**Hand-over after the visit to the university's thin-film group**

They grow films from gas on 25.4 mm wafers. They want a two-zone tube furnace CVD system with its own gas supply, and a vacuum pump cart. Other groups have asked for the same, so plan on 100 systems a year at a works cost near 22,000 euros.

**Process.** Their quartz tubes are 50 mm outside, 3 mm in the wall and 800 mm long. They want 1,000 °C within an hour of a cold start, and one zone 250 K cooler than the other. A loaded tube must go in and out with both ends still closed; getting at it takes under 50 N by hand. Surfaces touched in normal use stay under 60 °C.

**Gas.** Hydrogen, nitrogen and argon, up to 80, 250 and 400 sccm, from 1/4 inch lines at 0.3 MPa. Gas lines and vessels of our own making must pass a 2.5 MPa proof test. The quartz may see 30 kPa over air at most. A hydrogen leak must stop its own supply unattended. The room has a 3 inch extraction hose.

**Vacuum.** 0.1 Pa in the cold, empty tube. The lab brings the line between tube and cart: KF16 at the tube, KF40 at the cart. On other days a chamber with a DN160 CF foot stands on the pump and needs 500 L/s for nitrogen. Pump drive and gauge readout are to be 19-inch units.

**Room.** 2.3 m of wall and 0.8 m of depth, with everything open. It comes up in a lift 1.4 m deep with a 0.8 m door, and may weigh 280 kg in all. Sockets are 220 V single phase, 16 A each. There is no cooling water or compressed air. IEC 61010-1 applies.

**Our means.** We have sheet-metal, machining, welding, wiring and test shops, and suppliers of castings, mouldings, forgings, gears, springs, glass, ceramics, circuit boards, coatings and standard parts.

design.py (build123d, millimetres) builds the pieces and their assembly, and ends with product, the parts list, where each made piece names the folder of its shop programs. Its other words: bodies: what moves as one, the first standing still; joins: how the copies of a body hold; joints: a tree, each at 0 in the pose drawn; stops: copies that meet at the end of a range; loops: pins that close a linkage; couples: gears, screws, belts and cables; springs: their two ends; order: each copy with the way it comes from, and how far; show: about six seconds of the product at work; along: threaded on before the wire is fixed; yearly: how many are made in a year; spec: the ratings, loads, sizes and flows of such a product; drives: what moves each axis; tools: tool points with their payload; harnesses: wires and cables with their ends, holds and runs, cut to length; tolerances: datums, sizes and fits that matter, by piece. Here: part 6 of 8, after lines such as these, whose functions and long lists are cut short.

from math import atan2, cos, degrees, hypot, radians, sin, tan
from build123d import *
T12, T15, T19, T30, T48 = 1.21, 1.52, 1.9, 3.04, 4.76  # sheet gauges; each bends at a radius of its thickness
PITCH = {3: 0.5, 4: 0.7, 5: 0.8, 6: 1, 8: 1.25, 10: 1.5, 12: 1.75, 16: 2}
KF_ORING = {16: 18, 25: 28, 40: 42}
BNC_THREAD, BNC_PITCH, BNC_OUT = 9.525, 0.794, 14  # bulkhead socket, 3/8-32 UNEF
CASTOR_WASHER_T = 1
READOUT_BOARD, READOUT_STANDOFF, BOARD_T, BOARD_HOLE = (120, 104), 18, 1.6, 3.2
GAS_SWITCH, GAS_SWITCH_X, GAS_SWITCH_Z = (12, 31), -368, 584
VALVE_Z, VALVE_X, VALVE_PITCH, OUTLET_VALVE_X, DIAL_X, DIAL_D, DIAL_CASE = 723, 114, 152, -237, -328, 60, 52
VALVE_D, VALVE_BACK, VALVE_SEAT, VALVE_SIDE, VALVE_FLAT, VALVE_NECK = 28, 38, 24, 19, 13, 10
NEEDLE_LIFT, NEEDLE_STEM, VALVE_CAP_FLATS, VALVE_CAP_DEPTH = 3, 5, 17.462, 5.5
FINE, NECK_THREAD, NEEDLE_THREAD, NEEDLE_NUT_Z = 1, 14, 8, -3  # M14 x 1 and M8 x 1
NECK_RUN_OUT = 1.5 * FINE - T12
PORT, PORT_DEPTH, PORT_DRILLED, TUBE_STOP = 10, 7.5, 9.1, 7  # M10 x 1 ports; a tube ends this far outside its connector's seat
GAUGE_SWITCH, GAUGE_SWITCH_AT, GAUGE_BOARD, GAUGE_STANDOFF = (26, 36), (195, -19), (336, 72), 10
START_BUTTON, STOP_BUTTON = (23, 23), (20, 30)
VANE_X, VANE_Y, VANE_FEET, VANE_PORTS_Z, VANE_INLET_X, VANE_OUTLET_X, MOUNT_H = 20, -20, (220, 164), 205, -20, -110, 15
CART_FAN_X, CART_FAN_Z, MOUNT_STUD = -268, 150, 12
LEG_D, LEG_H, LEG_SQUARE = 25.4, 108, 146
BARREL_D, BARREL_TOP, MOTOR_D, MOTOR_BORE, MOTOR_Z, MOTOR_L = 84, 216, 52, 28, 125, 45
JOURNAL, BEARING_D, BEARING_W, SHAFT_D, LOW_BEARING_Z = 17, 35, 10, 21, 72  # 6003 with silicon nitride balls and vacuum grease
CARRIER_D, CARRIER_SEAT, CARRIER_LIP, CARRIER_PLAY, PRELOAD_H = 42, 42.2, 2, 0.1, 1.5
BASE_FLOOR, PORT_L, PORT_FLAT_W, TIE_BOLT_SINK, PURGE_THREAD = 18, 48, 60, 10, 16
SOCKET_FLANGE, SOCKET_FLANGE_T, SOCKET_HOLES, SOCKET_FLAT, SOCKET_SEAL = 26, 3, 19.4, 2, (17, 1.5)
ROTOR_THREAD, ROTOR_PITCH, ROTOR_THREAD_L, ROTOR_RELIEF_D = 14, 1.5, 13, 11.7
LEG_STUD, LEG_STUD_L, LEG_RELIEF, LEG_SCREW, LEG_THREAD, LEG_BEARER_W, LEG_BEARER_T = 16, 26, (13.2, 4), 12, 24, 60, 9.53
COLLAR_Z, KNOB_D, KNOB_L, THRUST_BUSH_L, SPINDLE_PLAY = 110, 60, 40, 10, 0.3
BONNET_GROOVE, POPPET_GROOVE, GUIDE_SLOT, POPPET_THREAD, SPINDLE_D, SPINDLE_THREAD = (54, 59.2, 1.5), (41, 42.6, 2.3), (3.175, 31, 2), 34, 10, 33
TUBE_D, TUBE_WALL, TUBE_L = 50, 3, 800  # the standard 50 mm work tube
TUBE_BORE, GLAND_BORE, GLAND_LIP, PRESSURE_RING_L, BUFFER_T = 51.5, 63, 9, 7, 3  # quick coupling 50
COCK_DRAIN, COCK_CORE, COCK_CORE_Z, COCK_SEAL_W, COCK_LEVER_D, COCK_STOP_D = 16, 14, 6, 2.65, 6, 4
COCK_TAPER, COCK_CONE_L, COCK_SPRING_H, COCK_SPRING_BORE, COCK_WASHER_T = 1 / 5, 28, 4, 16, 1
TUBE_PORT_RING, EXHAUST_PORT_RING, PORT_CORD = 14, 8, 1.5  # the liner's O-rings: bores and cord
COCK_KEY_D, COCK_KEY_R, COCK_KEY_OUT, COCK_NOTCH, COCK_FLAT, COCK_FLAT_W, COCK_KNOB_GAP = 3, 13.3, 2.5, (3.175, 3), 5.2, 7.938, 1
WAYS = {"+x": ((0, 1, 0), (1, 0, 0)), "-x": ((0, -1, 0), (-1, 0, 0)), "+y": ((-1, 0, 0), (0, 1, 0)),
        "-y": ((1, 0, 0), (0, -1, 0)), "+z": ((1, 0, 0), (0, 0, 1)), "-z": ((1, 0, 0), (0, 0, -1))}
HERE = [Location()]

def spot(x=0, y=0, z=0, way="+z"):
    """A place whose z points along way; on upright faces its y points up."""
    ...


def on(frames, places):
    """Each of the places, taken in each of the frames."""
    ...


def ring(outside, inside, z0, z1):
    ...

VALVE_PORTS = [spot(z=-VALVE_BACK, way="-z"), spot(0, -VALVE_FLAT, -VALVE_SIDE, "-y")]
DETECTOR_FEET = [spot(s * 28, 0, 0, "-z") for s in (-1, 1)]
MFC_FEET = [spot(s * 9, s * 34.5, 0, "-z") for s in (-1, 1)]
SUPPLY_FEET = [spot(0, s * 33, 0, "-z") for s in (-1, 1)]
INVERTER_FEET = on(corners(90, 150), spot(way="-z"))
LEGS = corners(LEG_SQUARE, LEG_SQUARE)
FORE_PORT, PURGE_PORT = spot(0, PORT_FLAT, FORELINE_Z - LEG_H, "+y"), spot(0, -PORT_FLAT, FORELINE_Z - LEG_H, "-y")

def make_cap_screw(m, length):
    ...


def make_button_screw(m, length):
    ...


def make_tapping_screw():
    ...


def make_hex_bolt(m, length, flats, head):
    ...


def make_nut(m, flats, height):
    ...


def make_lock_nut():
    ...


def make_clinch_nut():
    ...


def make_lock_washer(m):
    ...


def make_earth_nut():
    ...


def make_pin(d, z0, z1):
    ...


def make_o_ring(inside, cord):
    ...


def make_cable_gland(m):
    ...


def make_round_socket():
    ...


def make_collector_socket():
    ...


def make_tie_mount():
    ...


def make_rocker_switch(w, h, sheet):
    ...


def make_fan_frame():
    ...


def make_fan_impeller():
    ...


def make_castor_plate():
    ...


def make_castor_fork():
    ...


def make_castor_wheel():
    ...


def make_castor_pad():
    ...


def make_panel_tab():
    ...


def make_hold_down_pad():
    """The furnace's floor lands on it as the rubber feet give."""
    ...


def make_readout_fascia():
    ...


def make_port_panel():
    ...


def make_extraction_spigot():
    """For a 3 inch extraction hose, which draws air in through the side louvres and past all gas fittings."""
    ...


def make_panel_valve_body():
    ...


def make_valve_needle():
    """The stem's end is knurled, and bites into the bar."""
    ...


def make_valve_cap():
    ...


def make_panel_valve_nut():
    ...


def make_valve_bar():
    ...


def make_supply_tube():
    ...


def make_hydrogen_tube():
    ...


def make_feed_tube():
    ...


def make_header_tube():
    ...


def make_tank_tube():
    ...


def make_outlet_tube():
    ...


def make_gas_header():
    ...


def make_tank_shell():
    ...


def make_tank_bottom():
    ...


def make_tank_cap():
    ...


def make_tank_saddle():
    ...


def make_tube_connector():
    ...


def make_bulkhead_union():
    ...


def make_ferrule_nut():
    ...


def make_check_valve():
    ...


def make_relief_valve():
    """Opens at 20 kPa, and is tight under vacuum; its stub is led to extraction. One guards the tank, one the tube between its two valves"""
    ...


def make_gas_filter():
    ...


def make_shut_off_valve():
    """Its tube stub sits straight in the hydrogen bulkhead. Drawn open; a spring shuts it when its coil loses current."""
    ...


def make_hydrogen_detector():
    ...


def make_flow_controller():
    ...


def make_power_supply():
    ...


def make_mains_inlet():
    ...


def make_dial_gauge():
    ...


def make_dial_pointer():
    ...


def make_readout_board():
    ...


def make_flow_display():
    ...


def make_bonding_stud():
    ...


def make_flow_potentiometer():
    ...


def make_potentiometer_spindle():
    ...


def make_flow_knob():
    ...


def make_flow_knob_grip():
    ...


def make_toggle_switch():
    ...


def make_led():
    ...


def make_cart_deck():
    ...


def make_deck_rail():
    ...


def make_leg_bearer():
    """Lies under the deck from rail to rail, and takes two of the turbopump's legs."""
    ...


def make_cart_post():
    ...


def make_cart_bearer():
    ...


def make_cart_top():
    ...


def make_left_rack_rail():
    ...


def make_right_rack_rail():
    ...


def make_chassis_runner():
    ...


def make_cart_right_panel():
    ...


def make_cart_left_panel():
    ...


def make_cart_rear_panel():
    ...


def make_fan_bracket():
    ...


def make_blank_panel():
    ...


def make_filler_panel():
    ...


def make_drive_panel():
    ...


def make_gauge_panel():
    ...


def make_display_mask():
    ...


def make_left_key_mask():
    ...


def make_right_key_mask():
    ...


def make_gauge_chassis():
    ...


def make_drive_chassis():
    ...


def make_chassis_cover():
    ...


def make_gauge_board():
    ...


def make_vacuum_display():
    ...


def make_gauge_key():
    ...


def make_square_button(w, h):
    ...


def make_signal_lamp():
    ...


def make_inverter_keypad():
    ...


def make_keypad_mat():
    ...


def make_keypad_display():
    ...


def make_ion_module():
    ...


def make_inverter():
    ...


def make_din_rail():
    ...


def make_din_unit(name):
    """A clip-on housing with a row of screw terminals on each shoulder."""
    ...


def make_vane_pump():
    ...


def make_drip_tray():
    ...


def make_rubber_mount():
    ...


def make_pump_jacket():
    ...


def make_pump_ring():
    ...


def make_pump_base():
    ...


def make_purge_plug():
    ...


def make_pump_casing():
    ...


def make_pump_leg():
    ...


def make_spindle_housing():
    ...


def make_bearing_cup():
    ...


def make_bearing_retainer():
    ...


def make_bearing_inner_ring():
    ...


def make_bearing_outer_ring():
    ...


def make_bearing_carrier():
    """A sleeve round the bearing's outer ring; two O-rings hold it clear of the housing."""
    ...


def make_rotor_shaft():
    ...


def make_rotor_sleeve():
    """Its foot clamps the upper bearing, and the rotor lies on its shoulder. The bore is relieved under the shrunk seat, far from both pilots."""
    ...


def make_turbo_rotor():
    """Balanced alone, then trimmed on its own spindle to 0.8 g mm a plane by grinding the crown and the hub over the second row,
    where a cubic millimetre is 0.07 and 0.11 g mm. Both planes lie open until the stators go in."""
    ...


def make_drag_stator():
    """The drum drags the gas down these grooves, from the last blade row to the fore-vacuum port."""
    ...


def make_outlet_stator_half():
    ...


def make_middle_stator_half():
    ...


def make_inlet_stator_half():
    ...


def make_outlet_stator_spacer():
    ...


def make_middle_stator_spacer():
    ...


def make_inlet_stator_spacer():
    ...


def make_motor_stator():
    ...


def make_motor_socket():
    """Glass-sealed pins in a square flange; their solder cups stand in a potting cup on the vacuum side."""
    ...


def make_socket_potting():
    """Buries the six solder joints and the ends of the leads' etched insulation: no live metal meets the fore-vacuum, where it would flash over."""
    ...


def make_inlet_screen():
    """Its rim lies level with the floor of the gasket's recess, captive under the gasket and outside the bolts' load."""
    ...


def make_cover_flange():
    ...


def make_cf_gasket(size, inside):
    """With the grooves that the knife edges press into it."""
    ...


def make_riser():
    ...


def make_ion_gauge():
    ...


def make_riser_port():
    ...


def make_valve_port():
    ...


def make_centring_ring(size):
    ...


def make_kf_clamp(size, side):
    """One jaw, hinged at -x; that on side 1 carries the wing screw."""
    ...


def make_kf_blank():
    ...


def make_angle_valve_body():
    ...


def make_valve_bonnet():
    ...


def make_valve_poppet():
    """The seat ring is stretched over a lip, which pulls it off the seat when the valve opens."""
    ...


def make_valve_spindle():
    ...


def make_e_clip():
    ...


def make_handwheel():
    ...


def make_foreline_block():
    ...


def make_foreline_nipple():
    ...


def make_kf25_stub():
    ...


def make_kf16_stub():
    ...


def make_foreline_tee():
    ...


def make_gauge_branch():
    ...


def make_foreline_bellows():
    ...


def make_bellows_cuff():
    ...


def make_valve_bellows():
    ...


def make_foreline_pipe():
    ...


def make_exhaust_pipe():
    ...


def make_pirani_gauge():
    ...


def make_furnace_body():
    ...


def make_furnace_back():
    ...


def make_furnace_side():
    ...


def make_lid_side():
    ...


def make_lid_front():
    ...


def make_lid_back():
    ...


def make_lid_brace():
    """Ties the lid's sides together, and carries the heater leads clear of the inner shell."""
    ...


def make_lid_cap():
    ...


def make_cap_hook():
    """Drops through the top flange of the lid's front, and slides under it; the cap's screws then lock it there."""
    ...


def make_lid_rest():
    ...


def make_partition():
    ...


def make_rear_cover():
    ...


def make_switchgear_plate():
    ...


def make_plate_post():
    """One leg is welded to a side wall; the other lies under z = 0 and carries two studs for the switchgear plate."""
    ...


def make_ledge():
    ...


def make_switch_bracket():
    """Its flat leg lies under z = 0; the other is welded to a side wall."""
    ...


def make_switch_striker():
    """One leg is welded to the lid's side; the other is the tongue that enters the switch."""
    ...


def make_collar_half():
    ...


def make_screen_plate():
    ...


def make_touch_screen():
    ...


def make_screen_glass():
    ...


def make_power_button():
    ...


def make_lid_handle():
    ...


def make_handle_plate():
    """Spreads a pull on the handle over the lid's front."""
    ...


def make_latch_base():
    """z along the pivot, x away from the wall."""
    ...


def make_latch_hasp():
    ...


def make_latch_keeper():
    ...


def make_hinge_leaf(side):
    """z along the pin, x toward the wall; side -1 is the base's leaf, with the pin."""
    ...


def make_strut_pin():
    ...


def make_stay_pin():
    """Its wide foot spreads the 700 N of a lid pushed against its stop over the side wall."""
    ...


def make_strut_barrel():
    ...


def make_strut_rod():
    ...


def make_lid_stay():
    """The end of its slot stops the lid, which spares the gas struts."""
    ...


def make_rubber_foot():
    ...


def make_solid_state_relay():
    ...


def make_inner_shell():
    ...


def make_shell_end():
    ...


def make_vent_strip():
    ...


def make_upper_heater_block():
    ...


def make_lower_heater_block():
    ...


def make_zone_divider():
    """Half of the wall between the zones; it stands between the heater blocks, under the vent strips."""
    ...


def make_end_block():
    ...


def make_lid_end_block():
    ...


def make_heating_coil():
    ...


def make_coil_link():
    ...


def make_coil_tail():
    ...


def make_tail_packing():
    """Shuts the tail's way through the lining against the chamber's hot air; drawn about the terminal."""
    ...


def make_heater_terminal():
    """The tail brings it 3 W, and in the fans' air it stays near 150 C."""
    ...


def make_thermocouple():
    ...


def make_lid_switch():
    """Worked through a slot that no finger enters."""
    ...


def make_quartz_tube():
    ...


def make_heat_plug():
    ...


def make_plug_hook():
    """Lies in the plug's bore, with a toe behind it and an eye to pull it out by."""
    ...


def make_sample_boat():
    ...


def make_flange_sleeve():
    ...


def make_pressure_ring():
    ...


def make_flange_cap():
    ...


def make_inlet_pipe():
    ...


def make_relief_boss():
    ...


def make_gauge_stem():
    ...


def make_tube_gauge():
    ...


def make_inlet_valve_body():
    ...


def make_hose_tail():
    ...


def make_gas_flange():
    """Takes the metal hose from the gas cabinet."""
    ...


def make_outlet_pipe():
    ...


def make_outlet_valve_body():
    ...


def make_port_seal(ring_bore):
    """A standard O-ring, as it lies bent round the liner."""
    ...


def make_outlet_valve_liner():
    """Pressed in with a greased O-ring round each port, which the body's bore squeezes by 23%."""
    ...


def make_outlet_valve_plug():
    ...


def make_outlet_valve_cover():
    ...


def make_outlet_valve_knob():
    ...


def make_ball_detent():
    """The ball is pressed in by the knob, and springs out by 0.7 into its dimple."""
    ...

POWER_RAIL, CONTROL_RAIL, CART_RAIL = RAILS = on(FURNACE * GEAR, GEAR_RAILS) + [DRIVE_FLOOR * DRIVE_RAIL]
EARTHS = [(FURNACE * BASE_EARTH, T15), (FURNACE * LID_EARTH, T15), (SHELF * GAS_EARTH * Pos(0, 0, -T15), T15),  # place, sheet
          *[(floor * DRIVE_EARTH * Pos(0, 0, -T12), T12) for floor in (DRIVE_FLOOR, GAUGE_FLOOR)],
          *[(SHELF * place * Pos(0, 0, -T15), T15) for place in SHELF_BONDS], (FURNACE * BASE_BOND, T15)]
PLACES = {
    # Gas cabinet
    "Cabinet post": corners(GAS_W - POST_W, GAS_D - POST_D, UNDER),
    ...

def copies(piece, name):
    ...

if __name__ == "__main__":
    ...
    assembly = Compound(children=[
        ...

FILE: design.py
        *copies(make_port_panel(), "Port panel"),  # Port panel
        *copies(make_extraction_spigot(), "Extraction spigot"),  # Extraction spigot
        *copies(make_hydrogen_detector(), "Hydrogen detector"),  # Hydrogen detector
        *copies(make_button_screw(4, 8), "Detector screw"),  # Detector screw
        *copies(make_readout_fascia(), "Readout fascia"),  # Readout fascia
        *copies(make_tapping_screw(), "Shelf screw"),  # Shelf screw
        *copies(make_button_screw(4, 8), "Gas part screw"),  # Gas part screw
        *copies(make_panel_valve_body(), "Panel valve body"),  # Panel valve body
        *copies(make_panel_valve_nut(), "Panel valve nut"),  # Panel valve nut
        *copies(make_valve_needle(), "Valve needle"),  # Valve needle
        *copies(make_o_ring(3.5, 1.5), "Needle seal"),  # Needle seal
        *copies(make_valve_cap(), "Valve cap"),  # Valve cap
        *copies(make_valve_bar(), "Valve bar"),  # Valve bar
        *copies(make_tube_connector(), "Tube connector"),  # Tube connector
        *copies(make_bulkhead_union(), "Bulkhead union"),  # Bulkhead union
        *copies(make_nut(12, 18, 6), "Bulkhead nut"),  # Bulkhead nut
        *copies(make_ferrule_nut(), "Ferrule nut"),  # Ferrule nut
        *copies(make_supply_tube(), "Supply tube"),  # Supply tube
        *copies(make_hydrogen_tube(), "Hydrogen tube"),  # Hydrogen tube
        *copies(make_shut_off_valve(), "Shut-off valve"),  # Shut-off valve
        *copies(make_gas_filter(), "Gas filter"),  # Gas filter
        *copies(make_feed_tube(), "Feed tube"),  # Feed tube
        *copies(make_header_tube(), "Header tube"),  # Header tube
        *copies(make_tank_tube(), "Tank tube"),  # Tank tube
        *copies(make_outlet_tube(), "Outlet tube"),  # Outlet tube
        *copies(make_flow_controller(), "Flow controller"),  # Flow controller
        *copies(make_check_valve(), "Check valve"),  # Check valve
        *copies(make_gas_header(), "Gas header"),  # Gas header
        *copies(make_tank_shell(), "Tank shell"),  # Tank shell
        *copies(make_tank_cap(), "Tank cap"),  # Tank cap
        *copies(make_tank_bottom(), "Tank bottom"),  # Tank bottom
        *copies(make_relief_valve(), "Relief valve"),  # Relief valve
        *copies(make_tank_saddle(), "Tank saddle"),  # Tank saddle
        *copies(make_lock_washer(4), "Saddle washer"),  # Saddle washer
        *copies(make_nut(4, 7, 3.2), "Saddle nut"),  # Saddle nut
        *copies(make_power_supply(), "Power supply"),  # Power supply
        *copies(make_mains_inlet(), "Mains inlet"),  # Mains inlet
        *copies(make_dial_gauge(), "Dial gauge"),  # Dial gauge
        *copies(make_dial_pointer(), "Dial pointer"),  # Dial pointer
        *copies(make_pin(DIAL_D - 10, 8, 9.5), "Dial glass"),  # Dial glass
        *copies(make_readout_board(), "Readout board"),  # Readout board
        *copies(ring(4.2, 3, 0, READOUT_STANDOFF), "Readout standoff"),  # Readout standoff
        *copies(make_button_screw(3, 8), "Readout screw"),  # Readout screw
        *copies(make_flow_display(), "Flow display"),  # Flow display
        *copies(make_flow_potentiometer(), "Flow potentiometer"),  # Flow potentiometer
        *copies(make_potentiometer_spindle(), "Potentiometer spindle"),  # Potentiometer spindle
        *copies(make_flow_knob(), "Flow knob"),  # Flow knob
        *copies(make_flow_knob_grip(), "Flow knob grip"),  # Flow knob grip
        *copies(make_nut(7, 10, 2), "Potentiometer nut"),  # Potentiometer nut
        *copies(make_toggle_switch(), "Toggle switch"),  # Toggle switch
        *copies(make_nut(6, 8, 1.6), "Toggle nut"),  # Toggle nut
        *copies(make_led(), "Pilot lamp"),  # Pilot lamp
        *copies(make_rocker_switch(*GAS_SWITCH, T12 + T15), "Gas power switch"),  # Gas power switch
        *copies(make_castor_pad(), "Castor pad"),  # Castor pad
        *copies(make_castor_plate(), "Castor plate"),  # Castor plate
        *copies(make_castor_fork(), "Castor fork"),  # Castor fork
        *copies(make_castor_wheel(), "Castor wheel"),  # Castor wheel
        *copies(make_button_screw(5, 8), "Castor screw"),  # Castor screw
        *copies(ring(9, 5.3, 0, CASTOR_WASHER_T), "Castor washer"),  # Castor washer
        *copies(make_panel_tab(), "Panel tab"),  # Panel tab
        *copies(make_button_screw(4, 8), "Panel screw"),  # Panel screw
        *copies(make_cart_deck(), "Cart deck"),  # Cart deck
        *copies(make_deck_rail(), "Deck rail"),  # Deck rail
        *copies(make_leg_bearer(), "Leg bearer"),  # Leg bearer
        *copies(make_cart_post(), "Cart post"),  # Cart post
        *copies(make_cart_bearer(), "Cart bearer"),  # Cart bearer
        *copies(make_cart_top(), "Cart top"),  # Cart top
        *copies(make_left_rack_rail(), "Left rack rail"),  # Left rack rail
        *copies(make_right_rack_rail(), "Right rack rail"),  # Right rack rail
        *copies(make_chassis_runner(), "Chassis runner"),  # Chassis runner
        *copies(make_cart_left_panel(), "Cart left panel"),  # Cart left panel
        *copies(make_cart_right_panel(), "Cart right panel"),  # Cart right panel
        *copies(make_cart_rear_panel(), "Cart rear panel"),  # Cart rear panel
        *copies(make_blank_panel(), "Blank panel"),  # Blank panel
        *copies(make_filler_panel(), "Filler panel"),  # Filler panel
        *copies(make_drive_panel(), "Drive panel"),  # Drive panel
        *copies(make_gauge_panel(), "Gauge panel"),  # Gauge panel
        *copies(make_button_screw(4, 8), "Rack screw"),  # Rack screw
        *copies(make_drive_chassis(), "Drive chassis"),  # Drive chassis
        *copies(make_gauge_chassis(), "Gauge chassis"),  # Gauge chassis
        *copies(make_chassis_cover(), "Chassis cover"),  # Chassis cover
        *copies(make_tapping_screw(), "Chassis screw"),  # Chassis screw
        *copies(make_button_screw(4, 8), "Module screw"),  # Module screw
        *copies(make_display_mask(), "Display mask"),  # Display mask
        *copies(make_left_key_mask(), "Left key mask"),  # Left key mask
        *copies(make_right_key_mask(), "Right key mask"),  # Right key mask
        *copies(make_gauge_board(), "Gauge board"),  # Gauge board
        *copies(ring(4.2, 3, 0, GAUGE_STANDOFF), "Gauge standoff"),  # Gauge standoff
        *copies(make_button_screw(3, 8), "Gauge board screw"),  # Gauge board screw
        *copies(make_vacuum_display(), "Vacuum display"),  # Vacuum display
        *copies(make_gauge_key(), "Gauge key"),  # Gauge key
        *copies(make_rocker_switch(*GAUGE_SWITCH, T19), "Gauge power switch"),  # Gauge power switch
        *copies(make_ion_module(), "Ion module"),  # Ion module
        *copies(make_square_button(*START_BUTTON), "Start button"),  # Start button
        *copies(make_square_button(*STOP_BUTTON), "Stop button"),  # Stop button
        *copies(make_signal_lamp(), "Run lamp"),  # Run lamp
        *copies(make_signal_lamp(), "Fault lamp"),  # Fault lamp
        *copies(make_nut(22, 27, 6), "Lamp nut"),  # Lamp nut
        *copies(make_inverter_keypad(), "Inverter keypad"),  # Inverter keypad
        *copies(make_keypad_mat(), "Keypad mat"),  # Keypad mat
        *copies(make_keypad_display(), "Keypad display"),  # Keypad display
        *copies(make_inverter(), "Inverter"),  # Inverter
        *copies(make_mains_inlet(), "Cart inlet"),  # Cart inlet
        *copies(make_round_socket(), "Panel socket"),  # Panel socket
        *copies(make_nut(16, 20, 3), "Panel socket nut"),  # Panel socket nut
        *copies(make_collector_socket(), "Collector socket"),  # Collector socket
        *copies(make_nut(BNC_THREAD, 13, 2.4), "Collector socket nut"),  # Collector socket nut
        *copies(make_tie_mount(), "Tie mount"),  # Tie mount
        *copies(make_fan_bracket(), "Fan bracket"),  # Fan bracket
        *copies(make_button_screw(4, 10), "Bracket screw"),  # Bracket screw
        *copies(make_lock_washer(4), "Bracket washer"),  # Bracket washer
        *copies(make_nut(4, 7, 3.2), "Bracket nut"),  # Bracket nut
        *copies(make_vane_pump(), "Vane pump"),  # Vane pump
        *copies(make_rubber_mount(), "Rubber mount"),  # Rubber mount
        *copies(make_lock_washer(6), "Mount washer"),  # Mount washer
        *copies(make_nut(6, 10, 5.2), "Mount nut"),  # Mount nut
        *copies(make_cap_screw(6, 14), "Vane pump screw"),  # Vane pump screw
        *copies(make_lock_washer(6), "Vane pump washer"),  # Vane pump washer
        *copies(make_drip_tray(), "Drip tray"),  # Drip tray
        *copies(make_pump_leg(), "Pump leg"),  # Pump leg
        *copies(make_cap_screw(LEG_SCREW, 35), "Leg screw"),  # Leg screw
        *copies(make_lock_washer(LEG_SCREW), "Leg washer"),  # Leg washer
        *copies(make_pump_base(), "Pump base"),  # Pump base
        *copies(make_purge_plug(), "Purge plug"),  # Purge plug
        *copies(make_o_ring(20, 2), "Purge seal"),  # Purge seal
        *copies(make_pump_jacket(), "Pump jacket"),  # Pump jacket
        *copies(make_pump_ring(), "Pump ring"),  # Pump ring
        *copies(make_pump_casing(), "Pump casing"),  # Pump casing
        *copies(make_o_ring(186, 3), "Housing seal"),  # Housing seal
        *copies(make_cap_screw(8, 160), "Tie bolt"),  # Tie bolt
        *copies(make_spindle_housing(), "Spindle housing"),  # Spindle housing
        *copies(make_o_ring(88, 2.5), "Spindle seal"),  # Spindle seal
        *copies(make_cap_screw(5, 20), "Spindle screw"),  # Spindle screw
        *copies(make_bearing_cup(), "Bearing cup"),  # Bearing cup
        *copies(make_o_ring(48, 2), "Cup seal"),  # Cup seal
        *copies(make_cap_screw(4, 50), "Cup screw"),  # Cup screw
        *copies(make_bearing_retainer(), "Bearing retainer"),  # Bearing retainer
        *copies(make_button_screw(3, 10), "Retainer screw"),  # Retainer screw
        *copies(make_lock_washer(3), "Retainer washer"),  # Retainer washer
        *copies(make_bearing_carrier(), "Bearing carrier"),  # Bearing carrier
        *copies(make_o_ring(39.5, 1.5), "Damping ring"),  # Damping ring
        *copies(make_bearing_outer_ring(), "Bearing outer ring"),  # Bearing outer ring
        *copies(make_bearing_inner_ring(), "Bearing inner ring"),  # Bearing inner ring
        *copies(ring(41.5, 34, -PRELOAD_H, 0), "Bearing wave spring"),  # Bearing wave spring
        *copies(make_rotor_shaft(), "Rotor shaft"),  # Rotor shaft
        *copies(make_rotor_sleeve(), "Rotor sleeve"),  # Rotor sleeve
        *copies(make_nut(ROTOR_THREAD, 21, 7), "Rotor nut"),  # Rotor nut
        *copies(make_turbo_rotor(), "Turbo rotor"),  # Turbo rotor
        *copies(make_drag_stator(), "Drag stator"),  # Drag stator
        *copies(make_outlet_stator_half(), "Outlet stator half"),  # Outlet stator half
        *copies(make_middle_stator_half(), "Middle stator half"),  # Middle stator half
        *copies(make_inlet_stator_half(), "Inlet stator half"),  # Inlet stator half
        *copies(make_outlet_stator_spacer(), "Outlet stator spacer"),  # Outlet stator spacer
        *copies(make_middle_stator_spacer(), "Middle stator spacer"),  # Middle stator spacer
        *copies(make_inlet_stator_spacer(), "Inlet stator spacer"),  # Inlet stator spacer
        *copies(make_o_ring(168, 3), "Stack ring"),  # Stack ring
        *copies(make_motor_stator(), "Motor stator"),  # Motor stator
        *copies(ring(MOTOR_BORE - 0.8, SHAFT_D - 0.04, 0, MOTOR_L), "Motor rotor"),  # Motor rotor
        *copies(make_motor_socket(), "Motor socket"),  # Motor socket
        *copies(make_o_ring(*SOCKET_SEAL), "Socket seal"),  # Socket seal
        *copies(make_cap_screw(3, 8), "Socket screw"),  # Socket screw
        *copies(make_socket_potting(), "Socket potting"),  # Socket potting
        *copies(make_inlet_screen(), "Inlet screen"),  # Inlet screen
        *copies(make_cover_flange(), "Cover flange"),  # Cover flange
        *copies(make_cf_gasket(160, 152.6), "CF160 gasket"),  # CF160 gasket
        *copies(make_hex_bolt(8, 55, 13, 5.3), "CF160 bolt"),  # CF160 bolt
        *copies(make_nut(8, 13, 6.8), "CF160 nut"),  # CF160 nut
        *copies(make_riser(), "Riser"),  # Riser
        *copies(make_riser_port(), "Riser port"),  # Riser port
        *copies(make_cf_gasket(40, 37), "CF40 gasket"),  # CF40 gasket
        *copies(make_ion_gauge(), "Ion gauge"),  # Ion gauge
        *copies(make_cap_screw(6, 35), "CF40 screw"),  # CF40 screw
        *copies(make_nut(6, 10, 5.2), "CF40 nut"),  # CF40 nut
        *copies(make_angle_valve_body(), "Angle valve body"),  # Angle valve body
        *copies(make_valve_port(), "Valve port"),  # Valve port
        *copies(make_valve_bonnet(), "Valve bonnet"),  # Valve bonnet
        *copies(make_o_ring(54, 2), "Bonnet seal"),  # Bonnet seal
        *copies(make_cap_screw(4, 20), "Bonnet screw"),  # Bonnet screw
        *copies(make_pin(3, 0, 6), "Guide pin"),  # Guide pin
        *copies(make_valve_poppet(), "Valve poppet"),  # Valve poppet
        *copies(make_o_ring(40, 3), "Poppet seal"),  # Poppet seal
        *copies(make_valve_bellows(), "Valve bellows"),  # Valve bellows
        *copies(make_valve_spindle(), "Valve spindle"),  # Valve spindle
        *copies(ring(14, SPINDLE_D, 0, THRUST_BUSH_L), "Thrust bush"),  # Thrust bush
        *copies(make_handwheel(), "Handwheel"),  # Handwheel
        *copies(make_pin(5, 0, 40), "Handwheel pin"),  # Handwheel pin
        *copies(make_kf_blank(), "KF40 blank"),  # KF40 blank
        *copies(make_centring_ring(40), "KF40 ring"),  # KF40 ring
        *copies(make_o_ring(KF_ORING[40], 5), "KF40 seal"),  # KF40 seal
        *copies(make_kf_clamp(40, 1), "KF40 clamp"),  # KF40 clamp
        *copies(make_kf_clamp(40, -1), "KF40 jaw"),  # KF40 jaw
        *copies(make_centring_ring(25), "KF25 ring"),  # KF25 ring
        *copies(make_o_ring(KF_ORING[25], 5), "KF25 seal"),  # KF25 seal
        *copies(make_kf_clamp(25, 1), "KF25 clamp"),  # KF25 clamp
        *copies(make_kf_clamp(25, -1), "KF25 jaw"),  # KF25 jaw
        *copies(make_centring_ring(16), "KF16 ring"),  # KF16 ring
        *copies(make_o_ring(KF_ORING[16], 5), "KF16 seal"),  # KF16 seal
        *copies(make_kf_clamp(16, 1), "KF16 clamp"),  # KF16 clamp
        *copies(make_kf_clamp(16, -1), "KF16 jaw"),  # KF16 jaw
        *copies(make_foreline_block(), "Foreline block"),  # Foreline block
        *copies(make_o_ring(27, 2.5), "Block seal"),  # Block seal
        *copies(make_cap_screw(5, 50), "Block screw"),  # Block screw
        *copies(make_foreline_nipple(), "Foreline nipple"),  # Foreline nipple
        *copies(make_foreline_tee(), "Foreline tee"),  # Foreline tee
        *copies(make_gauge_branch(), "Gauge branch"),  # Gauge branch
        *copies(make_pirani_gauge(), "Pirani gauge"),  # Pirani gauge
        *copies(make_foreline_bellows(), "Foreline bellows"),  # Foreline bellows
        *copies(make_bellows_cuff(), "Bellows cuff"),  # Bellows cuff
        *copies(make_foreline_pipe(), "Foreline pipe"),  # Foreline pipe
        *copies(make_kf25_stub(), "KF25 stub"),  # KF25 stub
        *copies(make_exhaust_pipe(), "Exhaust pipe"),  # Exhaust pipe
        *copies(make_kf16_stub(), "KF16 stub"),  # KF16 stub
        *copies(make_furnace_body(), "Furnace body"),  # Furnace body
        *copies(make_furnace_back(), "Furnace back"),  # Furnace back
        *copies(make_furnace_side(), "Furnace side"),  # Furnace side
        *copies(make_partition(), "Partition"),  # Partition
        *copies(make_lid_front(), "Lid front"),  # Lid front
        *copies(make_lid_back(), "Lid back"),  # Lid back
        *copies(make_lid_side(), "Lid side"),  # Lid side
        *copies(make_lid_brace(), "Lid brace"),  # Lid brace
        *copies(make_lid_cap(), "Lid cap"),  # Lid cap
        *copies(make_panel_tab(), "Cap tab"),  # Cap tab
        *copies(make_cap_hook(), "Cap hook"),  # Cap hook
        *copies(make_button_screw(4, 8), "Cap screw"),  # Cap screw
        *copies(make_ledge(), "Ledge"),  # Ledge
        *copies(make_lid_rest(), "Lid rest"),  # Lid rest
        *copies(make_switch_bracket(), "Switch bracket"),  # Switch bracket
        *copies(make_switch_striker(), "Switch striker"),  # Switch striker
        *copies(make_collar_half(), "Collar half"),  # Collar half
        *copies(make_button_screw(4, 8), "Collar screw"),  # Collar screw
        *copies(make_rubber_foot(), "Rubber foot"),  # Rubber foot
        *copies(make_hold_down_pad(), "Hold-down pad"),  # Hold-down pad
        *copies(make_clinch_nut(), "Hold-down nut"),  # Hold-down nut
        *copies(make_cap_screw(6, 12), "Hold-down screw"),  # Hold-down screw
        *copies(make_lock_washer(6), "Hold-down washer"),  # Hold-down washer
        *copies(make_lid_handle(), "Lid handle"),  # Lid handle
        *copies(make_handle_plate(), "Handle plate"),  # Handle plate
        *copies(make_button_screw(6, 12), "Handle screw"),  # Handle screw
        *copies(make_latch_base(), "Latch base"),  # Latch base
        *copies(make_latch_hasp(), "Latch hasp"),  # Latch hasp
        *copies(make_latch_keeper(), "Latch keeper"),  # Latch keeper
        *copies(make_button_screw(3, 8), "Latch screw"),  # Latch screw
        *copies(make_hinge_leaf(-1), "Base hinge leaf"),  # Base hinge leaf
        *copies(make_hinge_leaf(1), "Lid hinge leaf"),  # Lid hinge leaf
        *copies(make_button_screw(5, 10), "Hinge screw"),  # Hinge screw
        *copies(make_strut_pin(), "Strut pin"),  # Strut pin
        *copies(make_stay_pin(), "Stay pin"),  # Stay pin

        *copies(make_e_clip(), "Strut clip"),  # Strut clip
        *copies(make_strut_barrel(), "Strut barrel"),  # Strut barrel
        *copies(make_strut_rod(), "Strut rod"),  # Strut rod
        *copies(make_lid_stay(), "Lid stay"),  # Lid stay
        *copies(make_screen_plate(), "Screen plate"),  # Screen plate
        *copies(make_pin(4, 0, 8), "Screen stud"),  # Screen stud
        *copies(make_nut(4, 7, 3.2), "Screen nut"),  # Screen nut
        *copies(make_touch_screen(), "Touch screen"),  # Touch screen
        *copies(make_screen_glass(), "Screen glass"),  # Screen glass
        *copies(make_power_button(), "Power button"),  # Power button
        *copies(make_pin(14, 0, 3.5), "Power button cap"),  # Power button cap
        *copies(make_nut(19, 22, 3), "Power button nut"),  # Power button nut
        *copies(make_rear_cover(), "Rear cover"),  # Rear cover
        *copies(make_tapping_screw(), "Rear cover screw"),  # Rear cover screw
        *copies(make_rocker_switch(*GAUGE_SWITCH, T12), "Mains switch"),  # Mains switch
        *copies(make_switchgear_plate(), "Switchgear plate"),  # Switchgear plate
        *copies(make_plate_post(), "Plate post"),  # Plate post
        *copies(make_pin(4, 0, 10), "Plate stud"),  # Plate stud
        *copies(make_nut(4, 7, 3.2), "Plate nut"),  # Plate nut
        *copies(make_din_rail(), "DIN rail"),  # DIN rail
        *copies(make_button_screw(4, 8), "Rail screw"),  # Rail screw
        *copies(make_lock_washer(4), "Rail washer"),  # Rail washer
        *copies(make_nut(4, 7, 3.2), "Rail nut"),  # Rail nut
        *copies(make_din_unit("Furnace breaker"), "Furnace breaker"),  # Furnace breaker
        *copies(make_din_unit("Cart breaker"), "Cart breaker"),  # Cart breaker
        *copies(make_din_unit("Contactor"), "Contactor"),  # Contactor
        *copies(make_din_unit("Heater contactor"), "Heater contactor"),  # Heater contactor
        *copies(make_din_unit("Zone fuse holder"), "Zone fuse holder"),  # Zone fuse holder
        *copies(make_solid_state_relay(), "Solid state relay"),  # Solid state relay
        *copies(make_din_unit("Control supply"), "Control supply"),  # Control supply
        *copies(make_din_unit("Zone controller"), "Zone controller"),  # Zone controller
        *copies(make_din_unit("Temperature limiter"), "Temperature limiter"),  # Temperature limiter
        *copies(make_din_unit("Terminal block"), "Terminal block"),  # Terminal block
        *copies(make_fan_frame(), "Fan frame"),  # Fan frame
        *copies(make_fan_impeller(), "Fan impeller"),  # Fan impeller
        *copies(make_button_screw(4, 35), "Fan screw"),  # Fan screw
        *copies(make_lock_nut(), "Fan nut"),  # Fan nut
        *copies(make_cable_gland(16), "Cable gland"),  # Cable gland
        *copies(make_nut(16, 22, 5), "Cable gland nut"),  # Cable gland nut
        *copies(make_cable_gland(12), "Small gland"),  # Small gland
        *copies(make_nut(12, 17, 5), "Small gland nut"),  # Small gland nut
        *copies(make_pin(4, 0, 12), "Earth stud"),  # Earth stud
        *copies(make_earth_nut(), "Earth nut"),  # Earth nut
        *copies(make_bonding_stud(), "Bonding stud"),  # Bonding stud
        *copies(make_inner_shell(), "Inner shell"),  # Inner shell
        *copies(make_shell_end(), "Shell end"),  # Shell end
        *copies(make_vent_strip(), "Vent strip"),  # Vent strip
        *copies(make_tapping_screw(), "Shell screw"),  # Shell screw
        *copies(make_button_screw(4, 8), "Ledge screw"),  # Ledge screw
        *copies(make_lock_washer(4), "Ledge washer"),  # Ledge washer
        *copies(make_lower_heater_block(), "Lower heater block"),  # Lower heater block
        *copies(make_upper_heater_block(), "Upper heater block"),  # Upper heater block
        *copies(make_zone_divider(), "Zone divider"),  # Zone divider
        *copies(make_end_block(), "End block"),  # End block
        *copies(make_lid_end_block(), "Lid end block"),  # Lid end block
        *copies(make_heating_coil(), "Heating coil"),  # Heating coil
        *copies(make_coil_link(), "Coil link"),  # Coil link
        *copies(make_coil_tail(), "Coil tail"),  # Coil tail
        *copies(make_tail_packing(), "Tail packing"),  # Tail packing
        *copies(make_heater_terminal(), "Heater terminal"),  # Heater terminal
        *copies(make_tapping_screw(), "Terminal screw"),  # Terminal screw
        *copies(make_thermocouple(), "Thermocouple"),  # Thermocouple
        *copies(make_tapping_screw(), "Thermocouple screw"),  # Thermocouple screw
        *copies(make_lid_switch(), "Lid switch"),  # Lid switch
        *copies(make_quartz_tube(), "Quartz tube"),  # Quartz tube
        *copies(make_heat_plug(), "Heat plug"),  # Heat plug
        *copies(make_plug_hook(), "Plug hook"),  # Plug hook
        *copies(make_sample_boat(), "Sample boat"),  # Sample boat
        *copies(make_pin(25.4, 0, 0.5), "Substrate"),  # Substrate
        *copies(make_flange_sleeve(), "Flange sleeve"),  # Flange sleeve
        *copies(make_o_ring(49, 4), "Tube seal"),  # Tube seal
        *copies(make_pressure_ring(), "Pressure ring"),  # Pressure ring
        *copies(ring(TUBE_BORE - 0.2, TUBE_D - 2 * TUBE_WALL, 0, BUFFER_T), "Tube buffer"),  # Tube buffer
        *copies(make_flange_cap(), "Flange cap"),  # Flange cap
        *copies(make_button_screw(5, 12), "Flange screw"),  # Flange screw
        *copies(make_inlet_pipe(), "Inlet pipe"),  # Inlet pipe
        *copies(make_relief_boss(), "Relief boss"),  # Relief boss
        *copies(make_gauge_stem(), "Gauge stem"),  # Gauge stem
        *copies(make_tube_gauge(), "Tube gauge"),  # Tube gauge
        *copies(make_inlet_valve_body(), "Inlet valve body"),  # Inlet valve body
        *copies(make_gas_flange(), "Gas flange"),  # Gas flange
        *copies(make_hose_tail(), "Hose tail"),  # Hose tail
        *copies(make_outlet_pipe(), "Outlet pipe"),  # Outlet pipe
        *copies(make_outlet_valve_body(), "Outlet valve body"),  # Outlet valve body
        *copies(make_outlet_valve_liner(), "Outlet valve liner"),  # Outlet valve liner
        *copies(make_port_seal(TUBE_PORT_RING), "Tube port seal"),  # Tube port seal
        *copies(make_port_seal(EXHAUST_PORT_RING), "Exhaust port seal"),  # Exhaust port seal
        *copies(make_pin(COCK_KEY_D, 0, 6), "Liner pin"),  # Liner pin
        *copies(ring(22, COCK_SPRING_BORE, 0, COCK_WASHER_T), "Plug washer"),  # Plug washer
        *copies(ring(21.5, COCK_SPRING_BORE, 0, COCK_SPRING_H), "Plug spring"),  # Plug spring
        *copies(make_outlet_valve_plug(), "Outlet valve plug"),  # Outlet valve plug
        *copies(make_o_ring(8.5, 2), "Plug seal"),  # Plug seal
        *copies(make_outlet_valve_cover(), "Outlet valve cover"),  # Outlet valve cover
        *copies(make_o_ring(31, 1.5), "Valve cover seal"),  # Valve cover seal
        *copies(make_cap_screw(3, 10), "Valve cover screw"),  # Valve cover screw
        *copies(make_pin(COCK_STOP_D, 0, 8), "Stop pin"),  # Stop pin
        *copies(make_ball_detent(), "Ball detent"),  # Ball detent
        *copies(make_outlet_valve_knob(), "Outlet valve knob"),  # Outlet valve knob
        *copies(make_pin(4, -12, 0), "Knob set screw"),  # Knob set screw
        *copies(make_pin(6, 0, 50), "Outlet valve lever"),  # Outlet valve lever
    ])


# ---------------------------------------------------------------- Product
DC01, S235, INOX, ALU = "steel DC01", "mild steel S235", "stainless steel 304", "aluminium 6061-T6"
GALV, BRASS, FIBRE, KANTHAL = "galvanised steel DX51D", "brass C360", "ceramic fibre board", "kanthal FeCrAl"
PALE, BLUE, SLATE, BLACK = "#d9dad9 paint", "#414878 paint", "#5e617c paint", "#2b2b2b paint"
STEEL, SATIN, ANODISED, ZINC = "stainless steel", "#94928f stainless steel", "#94928f anodised", "zinc steel"


def made(folder, material, finish, **more):
    return {"folder": folder, "material": material, "finish": finish, **more}


def bought(name, finish=None, material=None, grams=None, **more):
    given = {"bought": name, "finish": finish, "material": material, "grams": grams, **more}
    return {word: value for word, value in given.items() if value is not None}


def point(place, x=0, y=0, z=0):
    return [round(v, 3) for v in (place * Pos(x, y, z)).position]


def way(place, x=0, y=0, z=1):
    return [round(v, 5) for v in (place * Pos(x, y, z)).position - place.position]


def female(d, pitch, z0, z1, at=HERE):
    return [{"male": False, "d": d, "pitch": pitch, "from": point(p, z=z0), "to": point(p, z=z1)} for p in on(at, HERE)]


def male(d, pitch, z0, z1, at=HERE):
    return [{**thread, "male": True} for thread in female(d, pitch, z0, z1, at)]


def every(*names):
    return [f"{name}-{k + 1}" for name in names for k in range(len(PLACES[name]))]


def some(name, *numbers):
    return [f"{name}-{k}" for k in numbers]


def batch(name, k, size):
    """The k-th lot of that size among the copies, counted from 1."""
    return some(name, *range((k - 1) * size + 1, k * size + 1))


def joined(firsts, seconds, how):
    """Joins the firsts, in even lots, to the seconds."""
    firsts, seconds = ([c] if isinstance(c, str) else c for c in (firsts, seconds))
    return [[a, seconds[k * len(seconds) // len(firsts)], how] for k, a in enumerate(firsts)]


def put(what, side=None, travel=60, **more):
    step = {"put": [what] if isinstance(what, str) else what, **more}
    if side:
        step.update({"from": list(WAYS[side][1]) if isinstance(side, str) else side, "travel": travel})
    return step


def group(name, *steps):
    return {"group": name, "steps": list(steps)}


def joint(name, kind, moves, place, parent="frame", **more):
    return {"name": name, "type": kind, "on": parent, "moves": moves, "at": point(place), "axis": way(place), **more}


def castor_steps(*numbers):
    return [step for k in numbers for step in (put([f"Castor plate-{k}", f"Castor fork-{k}", f"Castor wheel-{k}"], "-z"),
                                               put(batch("Castor washer", k, 4), "-z", 12), put(batch("Castor screw", k, 4), "-z", 12))]


def panel_steps(panel, k, side):
    return [put(panel, side), put(batch("Panel screw", k, 4), side, 20)]


def half(name, k):
    """The copies in the furnace's base (1) or lid (2)."""
    return batch(name, k, len(PLACES[name]) // 2)


def place_of(copy):
    name, _, number = copy.rpartition("-")
    return PLACES[name][int(number) - 1]


def nearest(copy, others):
    return min(others, key=lambda other: hypot(*tuple(place_of(other).position - place_of(copy).position)[:2]))


def outward(copy, travel=40, sense=1, then=None):
    """The copy comes in along its own axis; then: its way from there to the outside."""
    if then:
        return put(copy, path=[way(place_of(copy), z=sense * travel), then])
    return put(copy, way(place_of(copy), z=sense), travel)


def earth_steps(k, then=None):
    return [outward(f"Earth stud-{k}", 20, -1), outward(f"Earth nut-{k}", then=then)]


def bonding_steps(k, then=None):
    return [outward(copy, then=then) for copy in (f"Bonding stud-{k}", f"Earth nut-{len(EARTHS) + k}")]


def gland_steps(name, *numbers, then=None):
    return [step for k in numbers for step in (outward(f"{name}-{k}", 15), outward(f"{name} nut-{k}", 45 if then else 15, then=then))]


def clip_steps(*numbers):
    return [put(clip, way(place_of(clip), -1, 0, 0), 18) for clip in some("Strut clip", *numbers)]


def collar_steps(*numbers):
    return [outward(copy, 20) for k in numbers for copy in (f"Collar half-{k}", *batch("Collar screw", k, 2))]


def cover_steps(k):
    return [put(f"Chassis cover-{k}", "+z"), *[outward(screw, 20) for screw in batch("Chassis screw", k, 4)]]


def rail_steps(k):
    face, back = way(RAILS[k - 1]), way(RAILS[k - 1], z=-1)
    return [put(f"DIN rail-{k}", face), put(batch("Rail screw", k, 2), face), put(batch("Rail washer", k, 2), back), put(batch("Rail nut", k, 2), back),
            put(RAIL_UNITS[k - 1], face)]


def needle_steps(side, *numbers):
    return [step for k in numbers for step in (group(f"sealed needle {k}", put(f"Valve needle-{k}"), outward(f"Needle seal-{k}", 20, -1)),
                                               put(f"@sealed needle {k}", side), put(f"Valve cap-{k}", side), put(f"Valve bar-{k}", side))]


def kf_steps(size, k, mate, side, then=None, jaw_then=(), **clamp_way):
    """Centring ring, the mating part, and the two jaws of the clamp."""
    ring_name, clamp, jaw = f"KF{size} centring {k}", f"KF{size} clamp-{k}", f"KF{size} jaw-{k}"
    return [group(ring_name, put(f"KF{size} ring-{k}"), put(f"KF{size} seal-{k}", side, 10)), put(f"@{ring_name}", side, 10),
            put(mate, path=[[10 * v for v in WAYS[side][1]], then]) if then else put(mate, side, 80),
            put(clamp, **clamp_way) if clamp_way else put(clamp, way(place_of(clamp), 0, 1, 0), 30), put(jaw, path=[way(place_of(jaw), 0, -30, 0), *jaw_then])]


RAIL_UNITS = [["Furnace breaker-1", "Heater contactor-1", "Zone fuse holder-1", *every("Solid state relay")],
              ["Control supply-1", "Zone controller-1", "Temperature limiter-1", "Terminal block-1"],
              ["Cart breaker-1", "Contactor-1", "Terminal block-2"]]

BONNET_THREADS = male(NECK_THREAD, FINE, NECK_RUN_OUT, VALVE_NECK) + female(NEEDLE_THREAD, FINE, VALVE_NECK, NEEDLE_NUT_Z)
DIAL_GAUGE = "panel pressure gauge 60, -0.1 to 0.15 MPa, clip-in"
SMALL_WASHER = "split lock washer DIN 127 B 4"
GAS_ALARM = "hydrogen detector with buzzer and latching relay, trips at 0.4% by volume, 15 V 1.5 W"
FLOW_POT, FLOW_KNOB = "potentiometer 10k with long board pins and knurled spindle", "push-on knob 22 x 18 for a knurled 6 mm spindle"

CASTOR = "swivel castor 65 with brake, 80 kg"
REMOTE_KEYPAD = "remote keypad of the inverter, 5 V, snap-in"

M6_WASHER = "split lock washer DIN 127 B 6"
TURBO_MOTOR = "frameless three-phase vacuum motor 52 x 45, 160 V 420 W, 42000 rpm, winding potted with its thermistor and six PTFE leads"

TURBO_BEARING = "hybrid ball bearing 6003 P4 C4, 17 x 35 x 10, vacuum grease, to 50000 rpm"  # C4 leaves it play on the tight journals and when the shaft is warm
WHITE_FIBRE, OXIDE_GREY = "white ceramic", "#55575a steel"
HASP, HINGE = "sprung hasp latch 32 x 82", "butt hinge 60 x 64"
STRUT = "gas strut 160 N, stroke 100, eyes 10"  # 195 N when pushed in: the pair then balances the shut lid's 40 Nm
TOUCH_PANEL = "7 inch touch panel 24 V 6 W, clip-in"
LATCHING_BUTTON = "latching push button 19 mm with flying leads, 250 V 5 A"
AXIAL_FAN = "axial fan 120 x 25, 220 V 4 W"

PIECES = {
    # Gas cabinet
    "Cabinet post": made("cabinet_post", S235, BLUE),
    "Cabinet sill": made("cabinet_sill", S235, BLUE),
    "Cabinet mid rail": made("cabinet_mid_rail", S235, BLUE),
    "Cabinet side rail": made("cabinet_side_rail", S235, BLUE),
    "Long bearer": made("long_bearer", S235, BLUE),
    "Cross bearer": made("cross_bearer", S235, BLUE),
    "Cabinet top": made("cabinet_top", DC01, BLUE),
    "Cabinet floor": made("cabinet_floor", DC01, BLUE),
    "Gas shelf": made("gas_shelf", GALV, ZINC),
    "Lower panel": made("lower_panel", DC01, PALE),
    "Cabinet side panel": made("cabinet_side_panel", DC01, PALE),
    "Gas panel": made("gas_panel", DC01, PALE),
    "Port panel": made("port_panel", DC01, PALE),
    "Extraction spigot": made("extraction_spigot", S235, PALE),
    "Hydrogen detector": bought(GAS_ALARM, "grey plastic", "PC-ABS V0", 120, threads=female(4, 0.7, 0, -8, DETECTOR_FEET)),
    "Detector screw": bought("ISO7380 M4x8"),
    "Readout fascia": made("readout_fascia", "PC V0", "#1c1c1c plastic"),
    "Shelf screw": bought("TAPPING 4.2x9.5"),
    "Gas part screw": bought("ISO7380 M4x8"),
    "Panel valve body": made("panel_valve_body", INOX, STEEL, threads=BONNET_THREADS + female(PORT, 1, 0, -PORT_DEPTH, VALVE_PORTS)),
    "Panel valve nut": bought("panel nut M14x1, 18 across flats", STEEL, INOX, 3, threads=female(NECK_THREAD, FINE, FINE / 2, 3.5)),
    "Valve needle": made("valve_needle", "stainless steel 17-4PH", STEEL, threads=male(NEEDLE_THREAD, FINE, -2, VALVE_NECK - NEEDLE_LIFT)),
    "Needle seal": bought("ORING 3.5x1.5", material="rubber FKM"),
    "Valve cap": made("valve_cap", INOX, STEEL, threads=female(NECK_THREAD, FINE, -VALVE_CAP_DEPTH, -1.6)),
    "Valve bar": made("valve_bar", INOX, STEEL),
    "Tube connector": bought("ferrule connector 1/4 inch to M10x1 taper", STEEL, "stainless steel 316", 22, threads=male(PORT, 1, 0, -6)),
    "Bulkhead union": bought("ferrule bulkhead union 1/4 inch", STEEL, "stainless steel 316", 36, threads=male(12, 1, 0, 22)),
    "Bulkhead nut": bought("ISO4035 M12x1"),
    "Ferrule nut": bought("tube nut with ferrules 1/4 inch", STEEL, "stainless steel 316", 11, threads=female(12, 1, -8, 0)),
    "Supply tube": made("supply_tube", INOX, STEEL),
    "Hydrogen tube": made("hydrogen_tube", INOX, STEEL),
    "Shut-off valve": bought("normally closed solenoid valve for hydrogen, potted coil 15 V 3 W, 1/4 inch stub and ferrule", STEEL, "stainless steel 316", 170),
    "Gas filter": bought("in-line sintered filter 7 micron, 1/4 inch ferrules", STEEL, "stainless steel 316", 95),
    "Feed tube": made("feed_tube", INOX, STEEL),
    "Header tube": made("header_tube", INOX, STEEL),
    "Tank tube": made("tank_tube", INOX, STEEL),
    "Outlet tube": made("outlet_tube", INOX, STEEL),
    "Flow controller": bought("mass flow controller 100, 300 or 500 sccm, 15 V 4 W", STEEL, "stainless steel 316", 900, threads=female(4, 0.7, 0, -8, MFC_FEET)),
    "Check valve": bought("check valve 7 kPa, 1/4 inch stub to M10x1 taper", STEEL, "stainless steel 316", 50, threads=male(PORT, 1, 0, -6)),
    "Gas header": made("gas_header", INOX, STEEL),
    "Tank shell": made("tank_shell", INOX, STEEL),
    "Tank cap": made("tank_cap", INOX, STEEL),
    "Tank bottom": made("tank_bottom", INOX, STEEL),
    "Relief valve": bought("relief valve 20 kPa with FKM seat, M10x1 taper to 1/4 inch stub", STEEL, "stainless steel 316", 55, threads=male(PORT, 1, 0, -6)),
    "Tank saddle": made("tank_saddle", INOX, STEEL),
    "Saddle washer": bought(SMALL_WASHER, STEEL, "stainless spring steel 301", 0.2),
    "Saddle nut": bought("ISO4032 M4"),
    "Power supply": bought("enclosed power supply 220 V to +15, -15 and 5 V, 40 W", "aluminium", "aluminium", 350, threads=female(4, 0.7, 0, -8, SUPPLY_FEET)),
    "Mains inlet": bought("IEC C14 inlet with 2 A fuse, snap-in, 250 V", "black plastic", "PA6-GF30 V0", 18),
    "Dial gauge": bought(DIAL_GAUGE, STEEL, INOX, 120, threads=female(PORT, 1, 0, -PORT_DEPTH, VALVE_PORTS[0])),
    "Dial pointer": bought(DIAL_GAUGE, BLACK, "aluminium", 0.2),
    "Dial glass": bought(DIAL_GAUGE, "clear", "glass", 7),
    "Readout board": made("readout_board", "FR4", "green plastic"),
    "Readout standoff": bought("STANDOFF M3x18"),
    "Readout screw": bought("ISO7380 M3x8"),
    "Flow display": bought("backlit LCD voltmeter module 5 V 0.3 W", "#c8d77c plastic", "glass", 35),
    "Flow potentiometer": bought(FLOW_POT, ZINC, "zinc", 9, threads=male(7, 0.75, -T12, 6)),
    "Potentiometer spindle": bought(FLOW_POT, "aluminium", "aluminium", 1.5),
    "Flow knob": bought(FLOW_KNOB, "aluminium", "aluminium", 8),
    "Flow knob grip": bought(FLOW_KNOB, "black plastic", "ABS", 2),
    "Potentiometer nut": bought("panel nut M7, fine", ZINC, "steel", 1, threads=female(7, 0.75, 0, 2)),
    "Toggle switch": bought("three-position toggle switch with board pins, 30 V 2 A", "nickel", "brass", 5, threads=male(6, 0.75, -T12, 6.5)),
    "Toggle nut": bought("panel nut M6, fine", "nickel", "brass", 0.4, threads=female(6, 0.75, 0, 1.6)),
    "Pilot lamp": bought("3 mm LED on a 16 mm spacer, 2 V 10 mA", "grey plastic", "PA6", 0.5),
    "Gas power switch": bought("slim lit rocker switch 250 V 6 A, snap-in", "#e89c9c plastic", "PA6 V0", 6),
    # Castors, tabs and screws of both frames
    "Castor pad": made("castor_pad", S235, "dark grey paint"),
    "Castor plate": bought(CASTOR, ZINC, "steel", 110),
    "Castor fork": bought(CASTOR, ZINC, "steel", 150),
    "Castor wheel": bought(CASTOR, "black plastic", "PA6", 100),
    "Castor screw": bought("ISO7380 M5x8"),
    "Castor washer": bought("ribbed lock washer VS 5", ZINC, "spring steel", 0.3),
    "Panel tab": made("panel_tab", S235, "dark grey paint"),
    "Panel screw": bought("ISO7380 M4x8", "blackened steel"),
    # Pump cart
    "Cart deck": made("cart_deck", DC01, PALE),
    "Deck rail": made("deck_rail", S235, PALE),
    "Leg bearer": made("leg_bearer", S235, PALE),
    "Cart post": made("cart_post", S235, PALE),
    "Cart bearer": made("cart_bearer", S235, PALE),
    "Cart top": made("cart_top", DC01, PALE),
    "Left rack rail": made("left_rack_rail", S235, "#85878f paint"),
    "Right rack rail": made("right_rack_rail", S235, "#85878f paint"),
    "Chassis runner": made("chassis_runner", DC01, PALE),
    "Cart left panel": made("cart_left_panel", DC01, PALE),
    "Cart right panel": made("cart_right_panel", DC01, PALE),
    "Cart rear panel": made("cart_rear_panel", DC01, PALE),
    "Blank panel": made("blank_panel", DC01, SLATE),
    "Filler panel": made("filler_panel", DC01, SLATE),
    "Drive panel": made("drive_panel", DC01, BLACK),
    "Gauge panel": made("gauge_panel", DC01, "#7d837c paint"),
    "Rack screw": bought("ISO7380 M4x8", ZINC),
    "Drive chassis": made("drive_chassis", DC01, BLACK),
    "Gauge chassis": made("gauge_chassis", DC01, "#7d837c paint"),
    "Chassis cover": made("chassis_cover", GALV, ZINC),
    "Chassis screw": bought("TAPPING 4.2x9.5"),
    "Module screw": bought("ISO7380 M4x8"),
    "Display mask": made("display_mask", "acrylic", "#14181f plastic"),
    "Left key mask": made("left_key_mask", "acrylic", "#14181f plastic"),
    "Right key mask": made("right_key_mask", "acrylic", "#14181f plastic"),
    "Gauge board": made("gauge_board", "FR4", "green plastic"),
    "Gauge standoff": bought("STANDOFF M3x10"),
    "Gauge board screw": bought("ISO7380 M3x8"),
    "Vacuum display": bought("five-digit green LED display module 5 V 0.5 W", "#0f5a40 plastic", "PC", 30),
    "Gauge key": bought("tact switch 6 x 6 with cap, 12 V 50 mA", "#a9adb3 plastic", "ABS", 1),
    "Gauge power switch": bought("rocker switch 250 V 16 A, snap-in", "black plastic", "PA6 V0", 14),
    "Ion module": bought("ionisation gauge supply and electrometer module 15 V 20 W", "aluminium", "aluminium", 600, threads=female(4, 0.7, 0, -8, SUPPLY_FEET)),
    "Start button": bought("square push button, closing, 250 V 5 A, snap-in", "#18b418 plastic", "PC V0", 12),
    "Stop button": bought("oblong push button, opening, 250 V 5 A, snap-in", "#a01c20 plastic", "PC V0", 12),
    "Run lamp": bought("signal lamp 22 mm, green LED, 220 V 1 W", "#c4f5d8 plastic", "PC V0", 18, threads=male(22, 1, 0, -18)),
    "Fault lamp": bought("signal lamp 22 mm, red LED, 220 V 1 W", "#fa8080 plastic", "PC V0", 18, threads=male(22, 1, 0, -18)),
    "Lamp nut": bought("panel nut M22, fine", "black plastic", "PA6", 2, threads=female(22, 1, 0, 6)),
    "Inverter keypad": bought(REMOTE_KEYPAD, "#dcdcdc plastic", "ABS V0", 70),
    "Keypad mat": bought(REMOTE_KEYPAD, "#9a9a9a plastic", "silicone", 10),
    "Keypad display": bought(REMOTE_KEYPAD, "#7a1c1c plastic", "PC", 5),
    "Inverter": bought("frequency inverter 220 V 750 W, to 1000 Hz", "dark grey plastic", "PC-ABS V0", 1400, threads=female(4, 0.7, 0, -8, INVERTER_FEET)),
    "Cart inlet": bought("IEC C14 inlet, snap-in, 250 V 10 A", "black plastic", "PA6-GF30 V0", 14),
    "Panel socket": bought("round panel socket 16 mm, 250 V 7 A", "nickel", "brass", 20, threads=male(16, 1.5, 0, -8)),
    "Panel socket nut": bought("panel nut M16, fine", "nickel", "brass", 3, threads=female(16, 1.5, 0, 3)),
    "Collector socket": bought("BNC bulkhead socket with PTFE insulator, 500 V", "nickel", "brass", 8, threads=male(BNC_THREAD, BNC_PITCH, 0, -8)),
    "Collector socket nut": bought("panel nut 3/8-32", "nickel", "brass", 1.5, threads=female(BNC_THREAD, BNC_PITCH, 0, 2.4)),
    "Tie mount": bought("self-adhesive cable tie mount 19 x 19", "white plastic", "PA6", 1),
    "Fan bracket": made("fan_bracket", GALV, ZINC),
    "Bracket screw": bought("ISO7380 M4x10"),
    "Bracket washer": bought(SMALL_WASHER, STEEL, "stainless spring steel 301", 0.2),
    "Bracket nut": bought("ISO4032 M4"),
    "Vane pump": bought("two-stage rotary vane pump 1.1 L/s, 220 V 400 W, with oil", "grey paint", "aluminium", 19000),
    "Rubber mount": bought("rubber mount 25 x 15, M6 stud and socket", "black rubber", "rubber NR", 25, threads=male(6, 1, 0, -MOUNT_STUD) + female(6, 1, MOUNT_H, MOUNT_H - 8)),
    "Mount washer": bought(M6_WASHER, ZINC, "spring steel", 0.8),
    "Mount nut": bought("ISO4032 M6"),
    "Vane pump screw": bought("ISO4762 M6x14"),
    "Vane pump washer": bought(M6_WASHER, ZINC, "spring steel", 0.8),
    "Drip tray": made("drip_tray", INOX, STEEL),
    # Turbopump
    "Pump leg": made("pump_leg", INOX, SATIN, threads=male(LEG_STUD, PITCH[LEG_STUD], LEG_H + LEG_RELIEF[1], LEG_H + LEG_STUD_L)),
    "Leg screw": bought("ISO4762 M12x35"),
    "Leg washer": bought("split lock washer DIN 127 B 12", ZINC, "spring steel", 3.8),
    "Pump base": made("pump_base", ALU, ANODISED,
                      threads=female(LEG_STUD, PITCH[LEG_STUD], 0, -LEG_STUD_L - 3, on(LEGS, spot(way="-z"))) + female(10, 1.5, 0, -PURGE_THREAD, PURGE_PORT)),
    "Purge plug": made("purge_plug", INOX, SATIN, threads=male(10, 1.5, 3, 14)),
    "Purge seal": bought("ORING 20x2", material="rubber FKM"),
    "Pump jacket": made("pump_jacket", ALU, "#34312e paint"),
    "Pump ring": made("pump_ring", ALU, ANODISED),
    "Pump casing": made("pump_casing", INOX, SATIN),
    "Housing seal": bought("ORING 186x3", material="rubber FKM"),
    "Tie bolt": bought("ISO4762 M8x160"),
    "Spindle housing": made("spindle_housing", ALU, ANODISED),
    "Spindle seal": bought("ORING 88x2.5", material="rubber FKM"),
    "Spindle screw": bought("ISO4762 M5x20"),
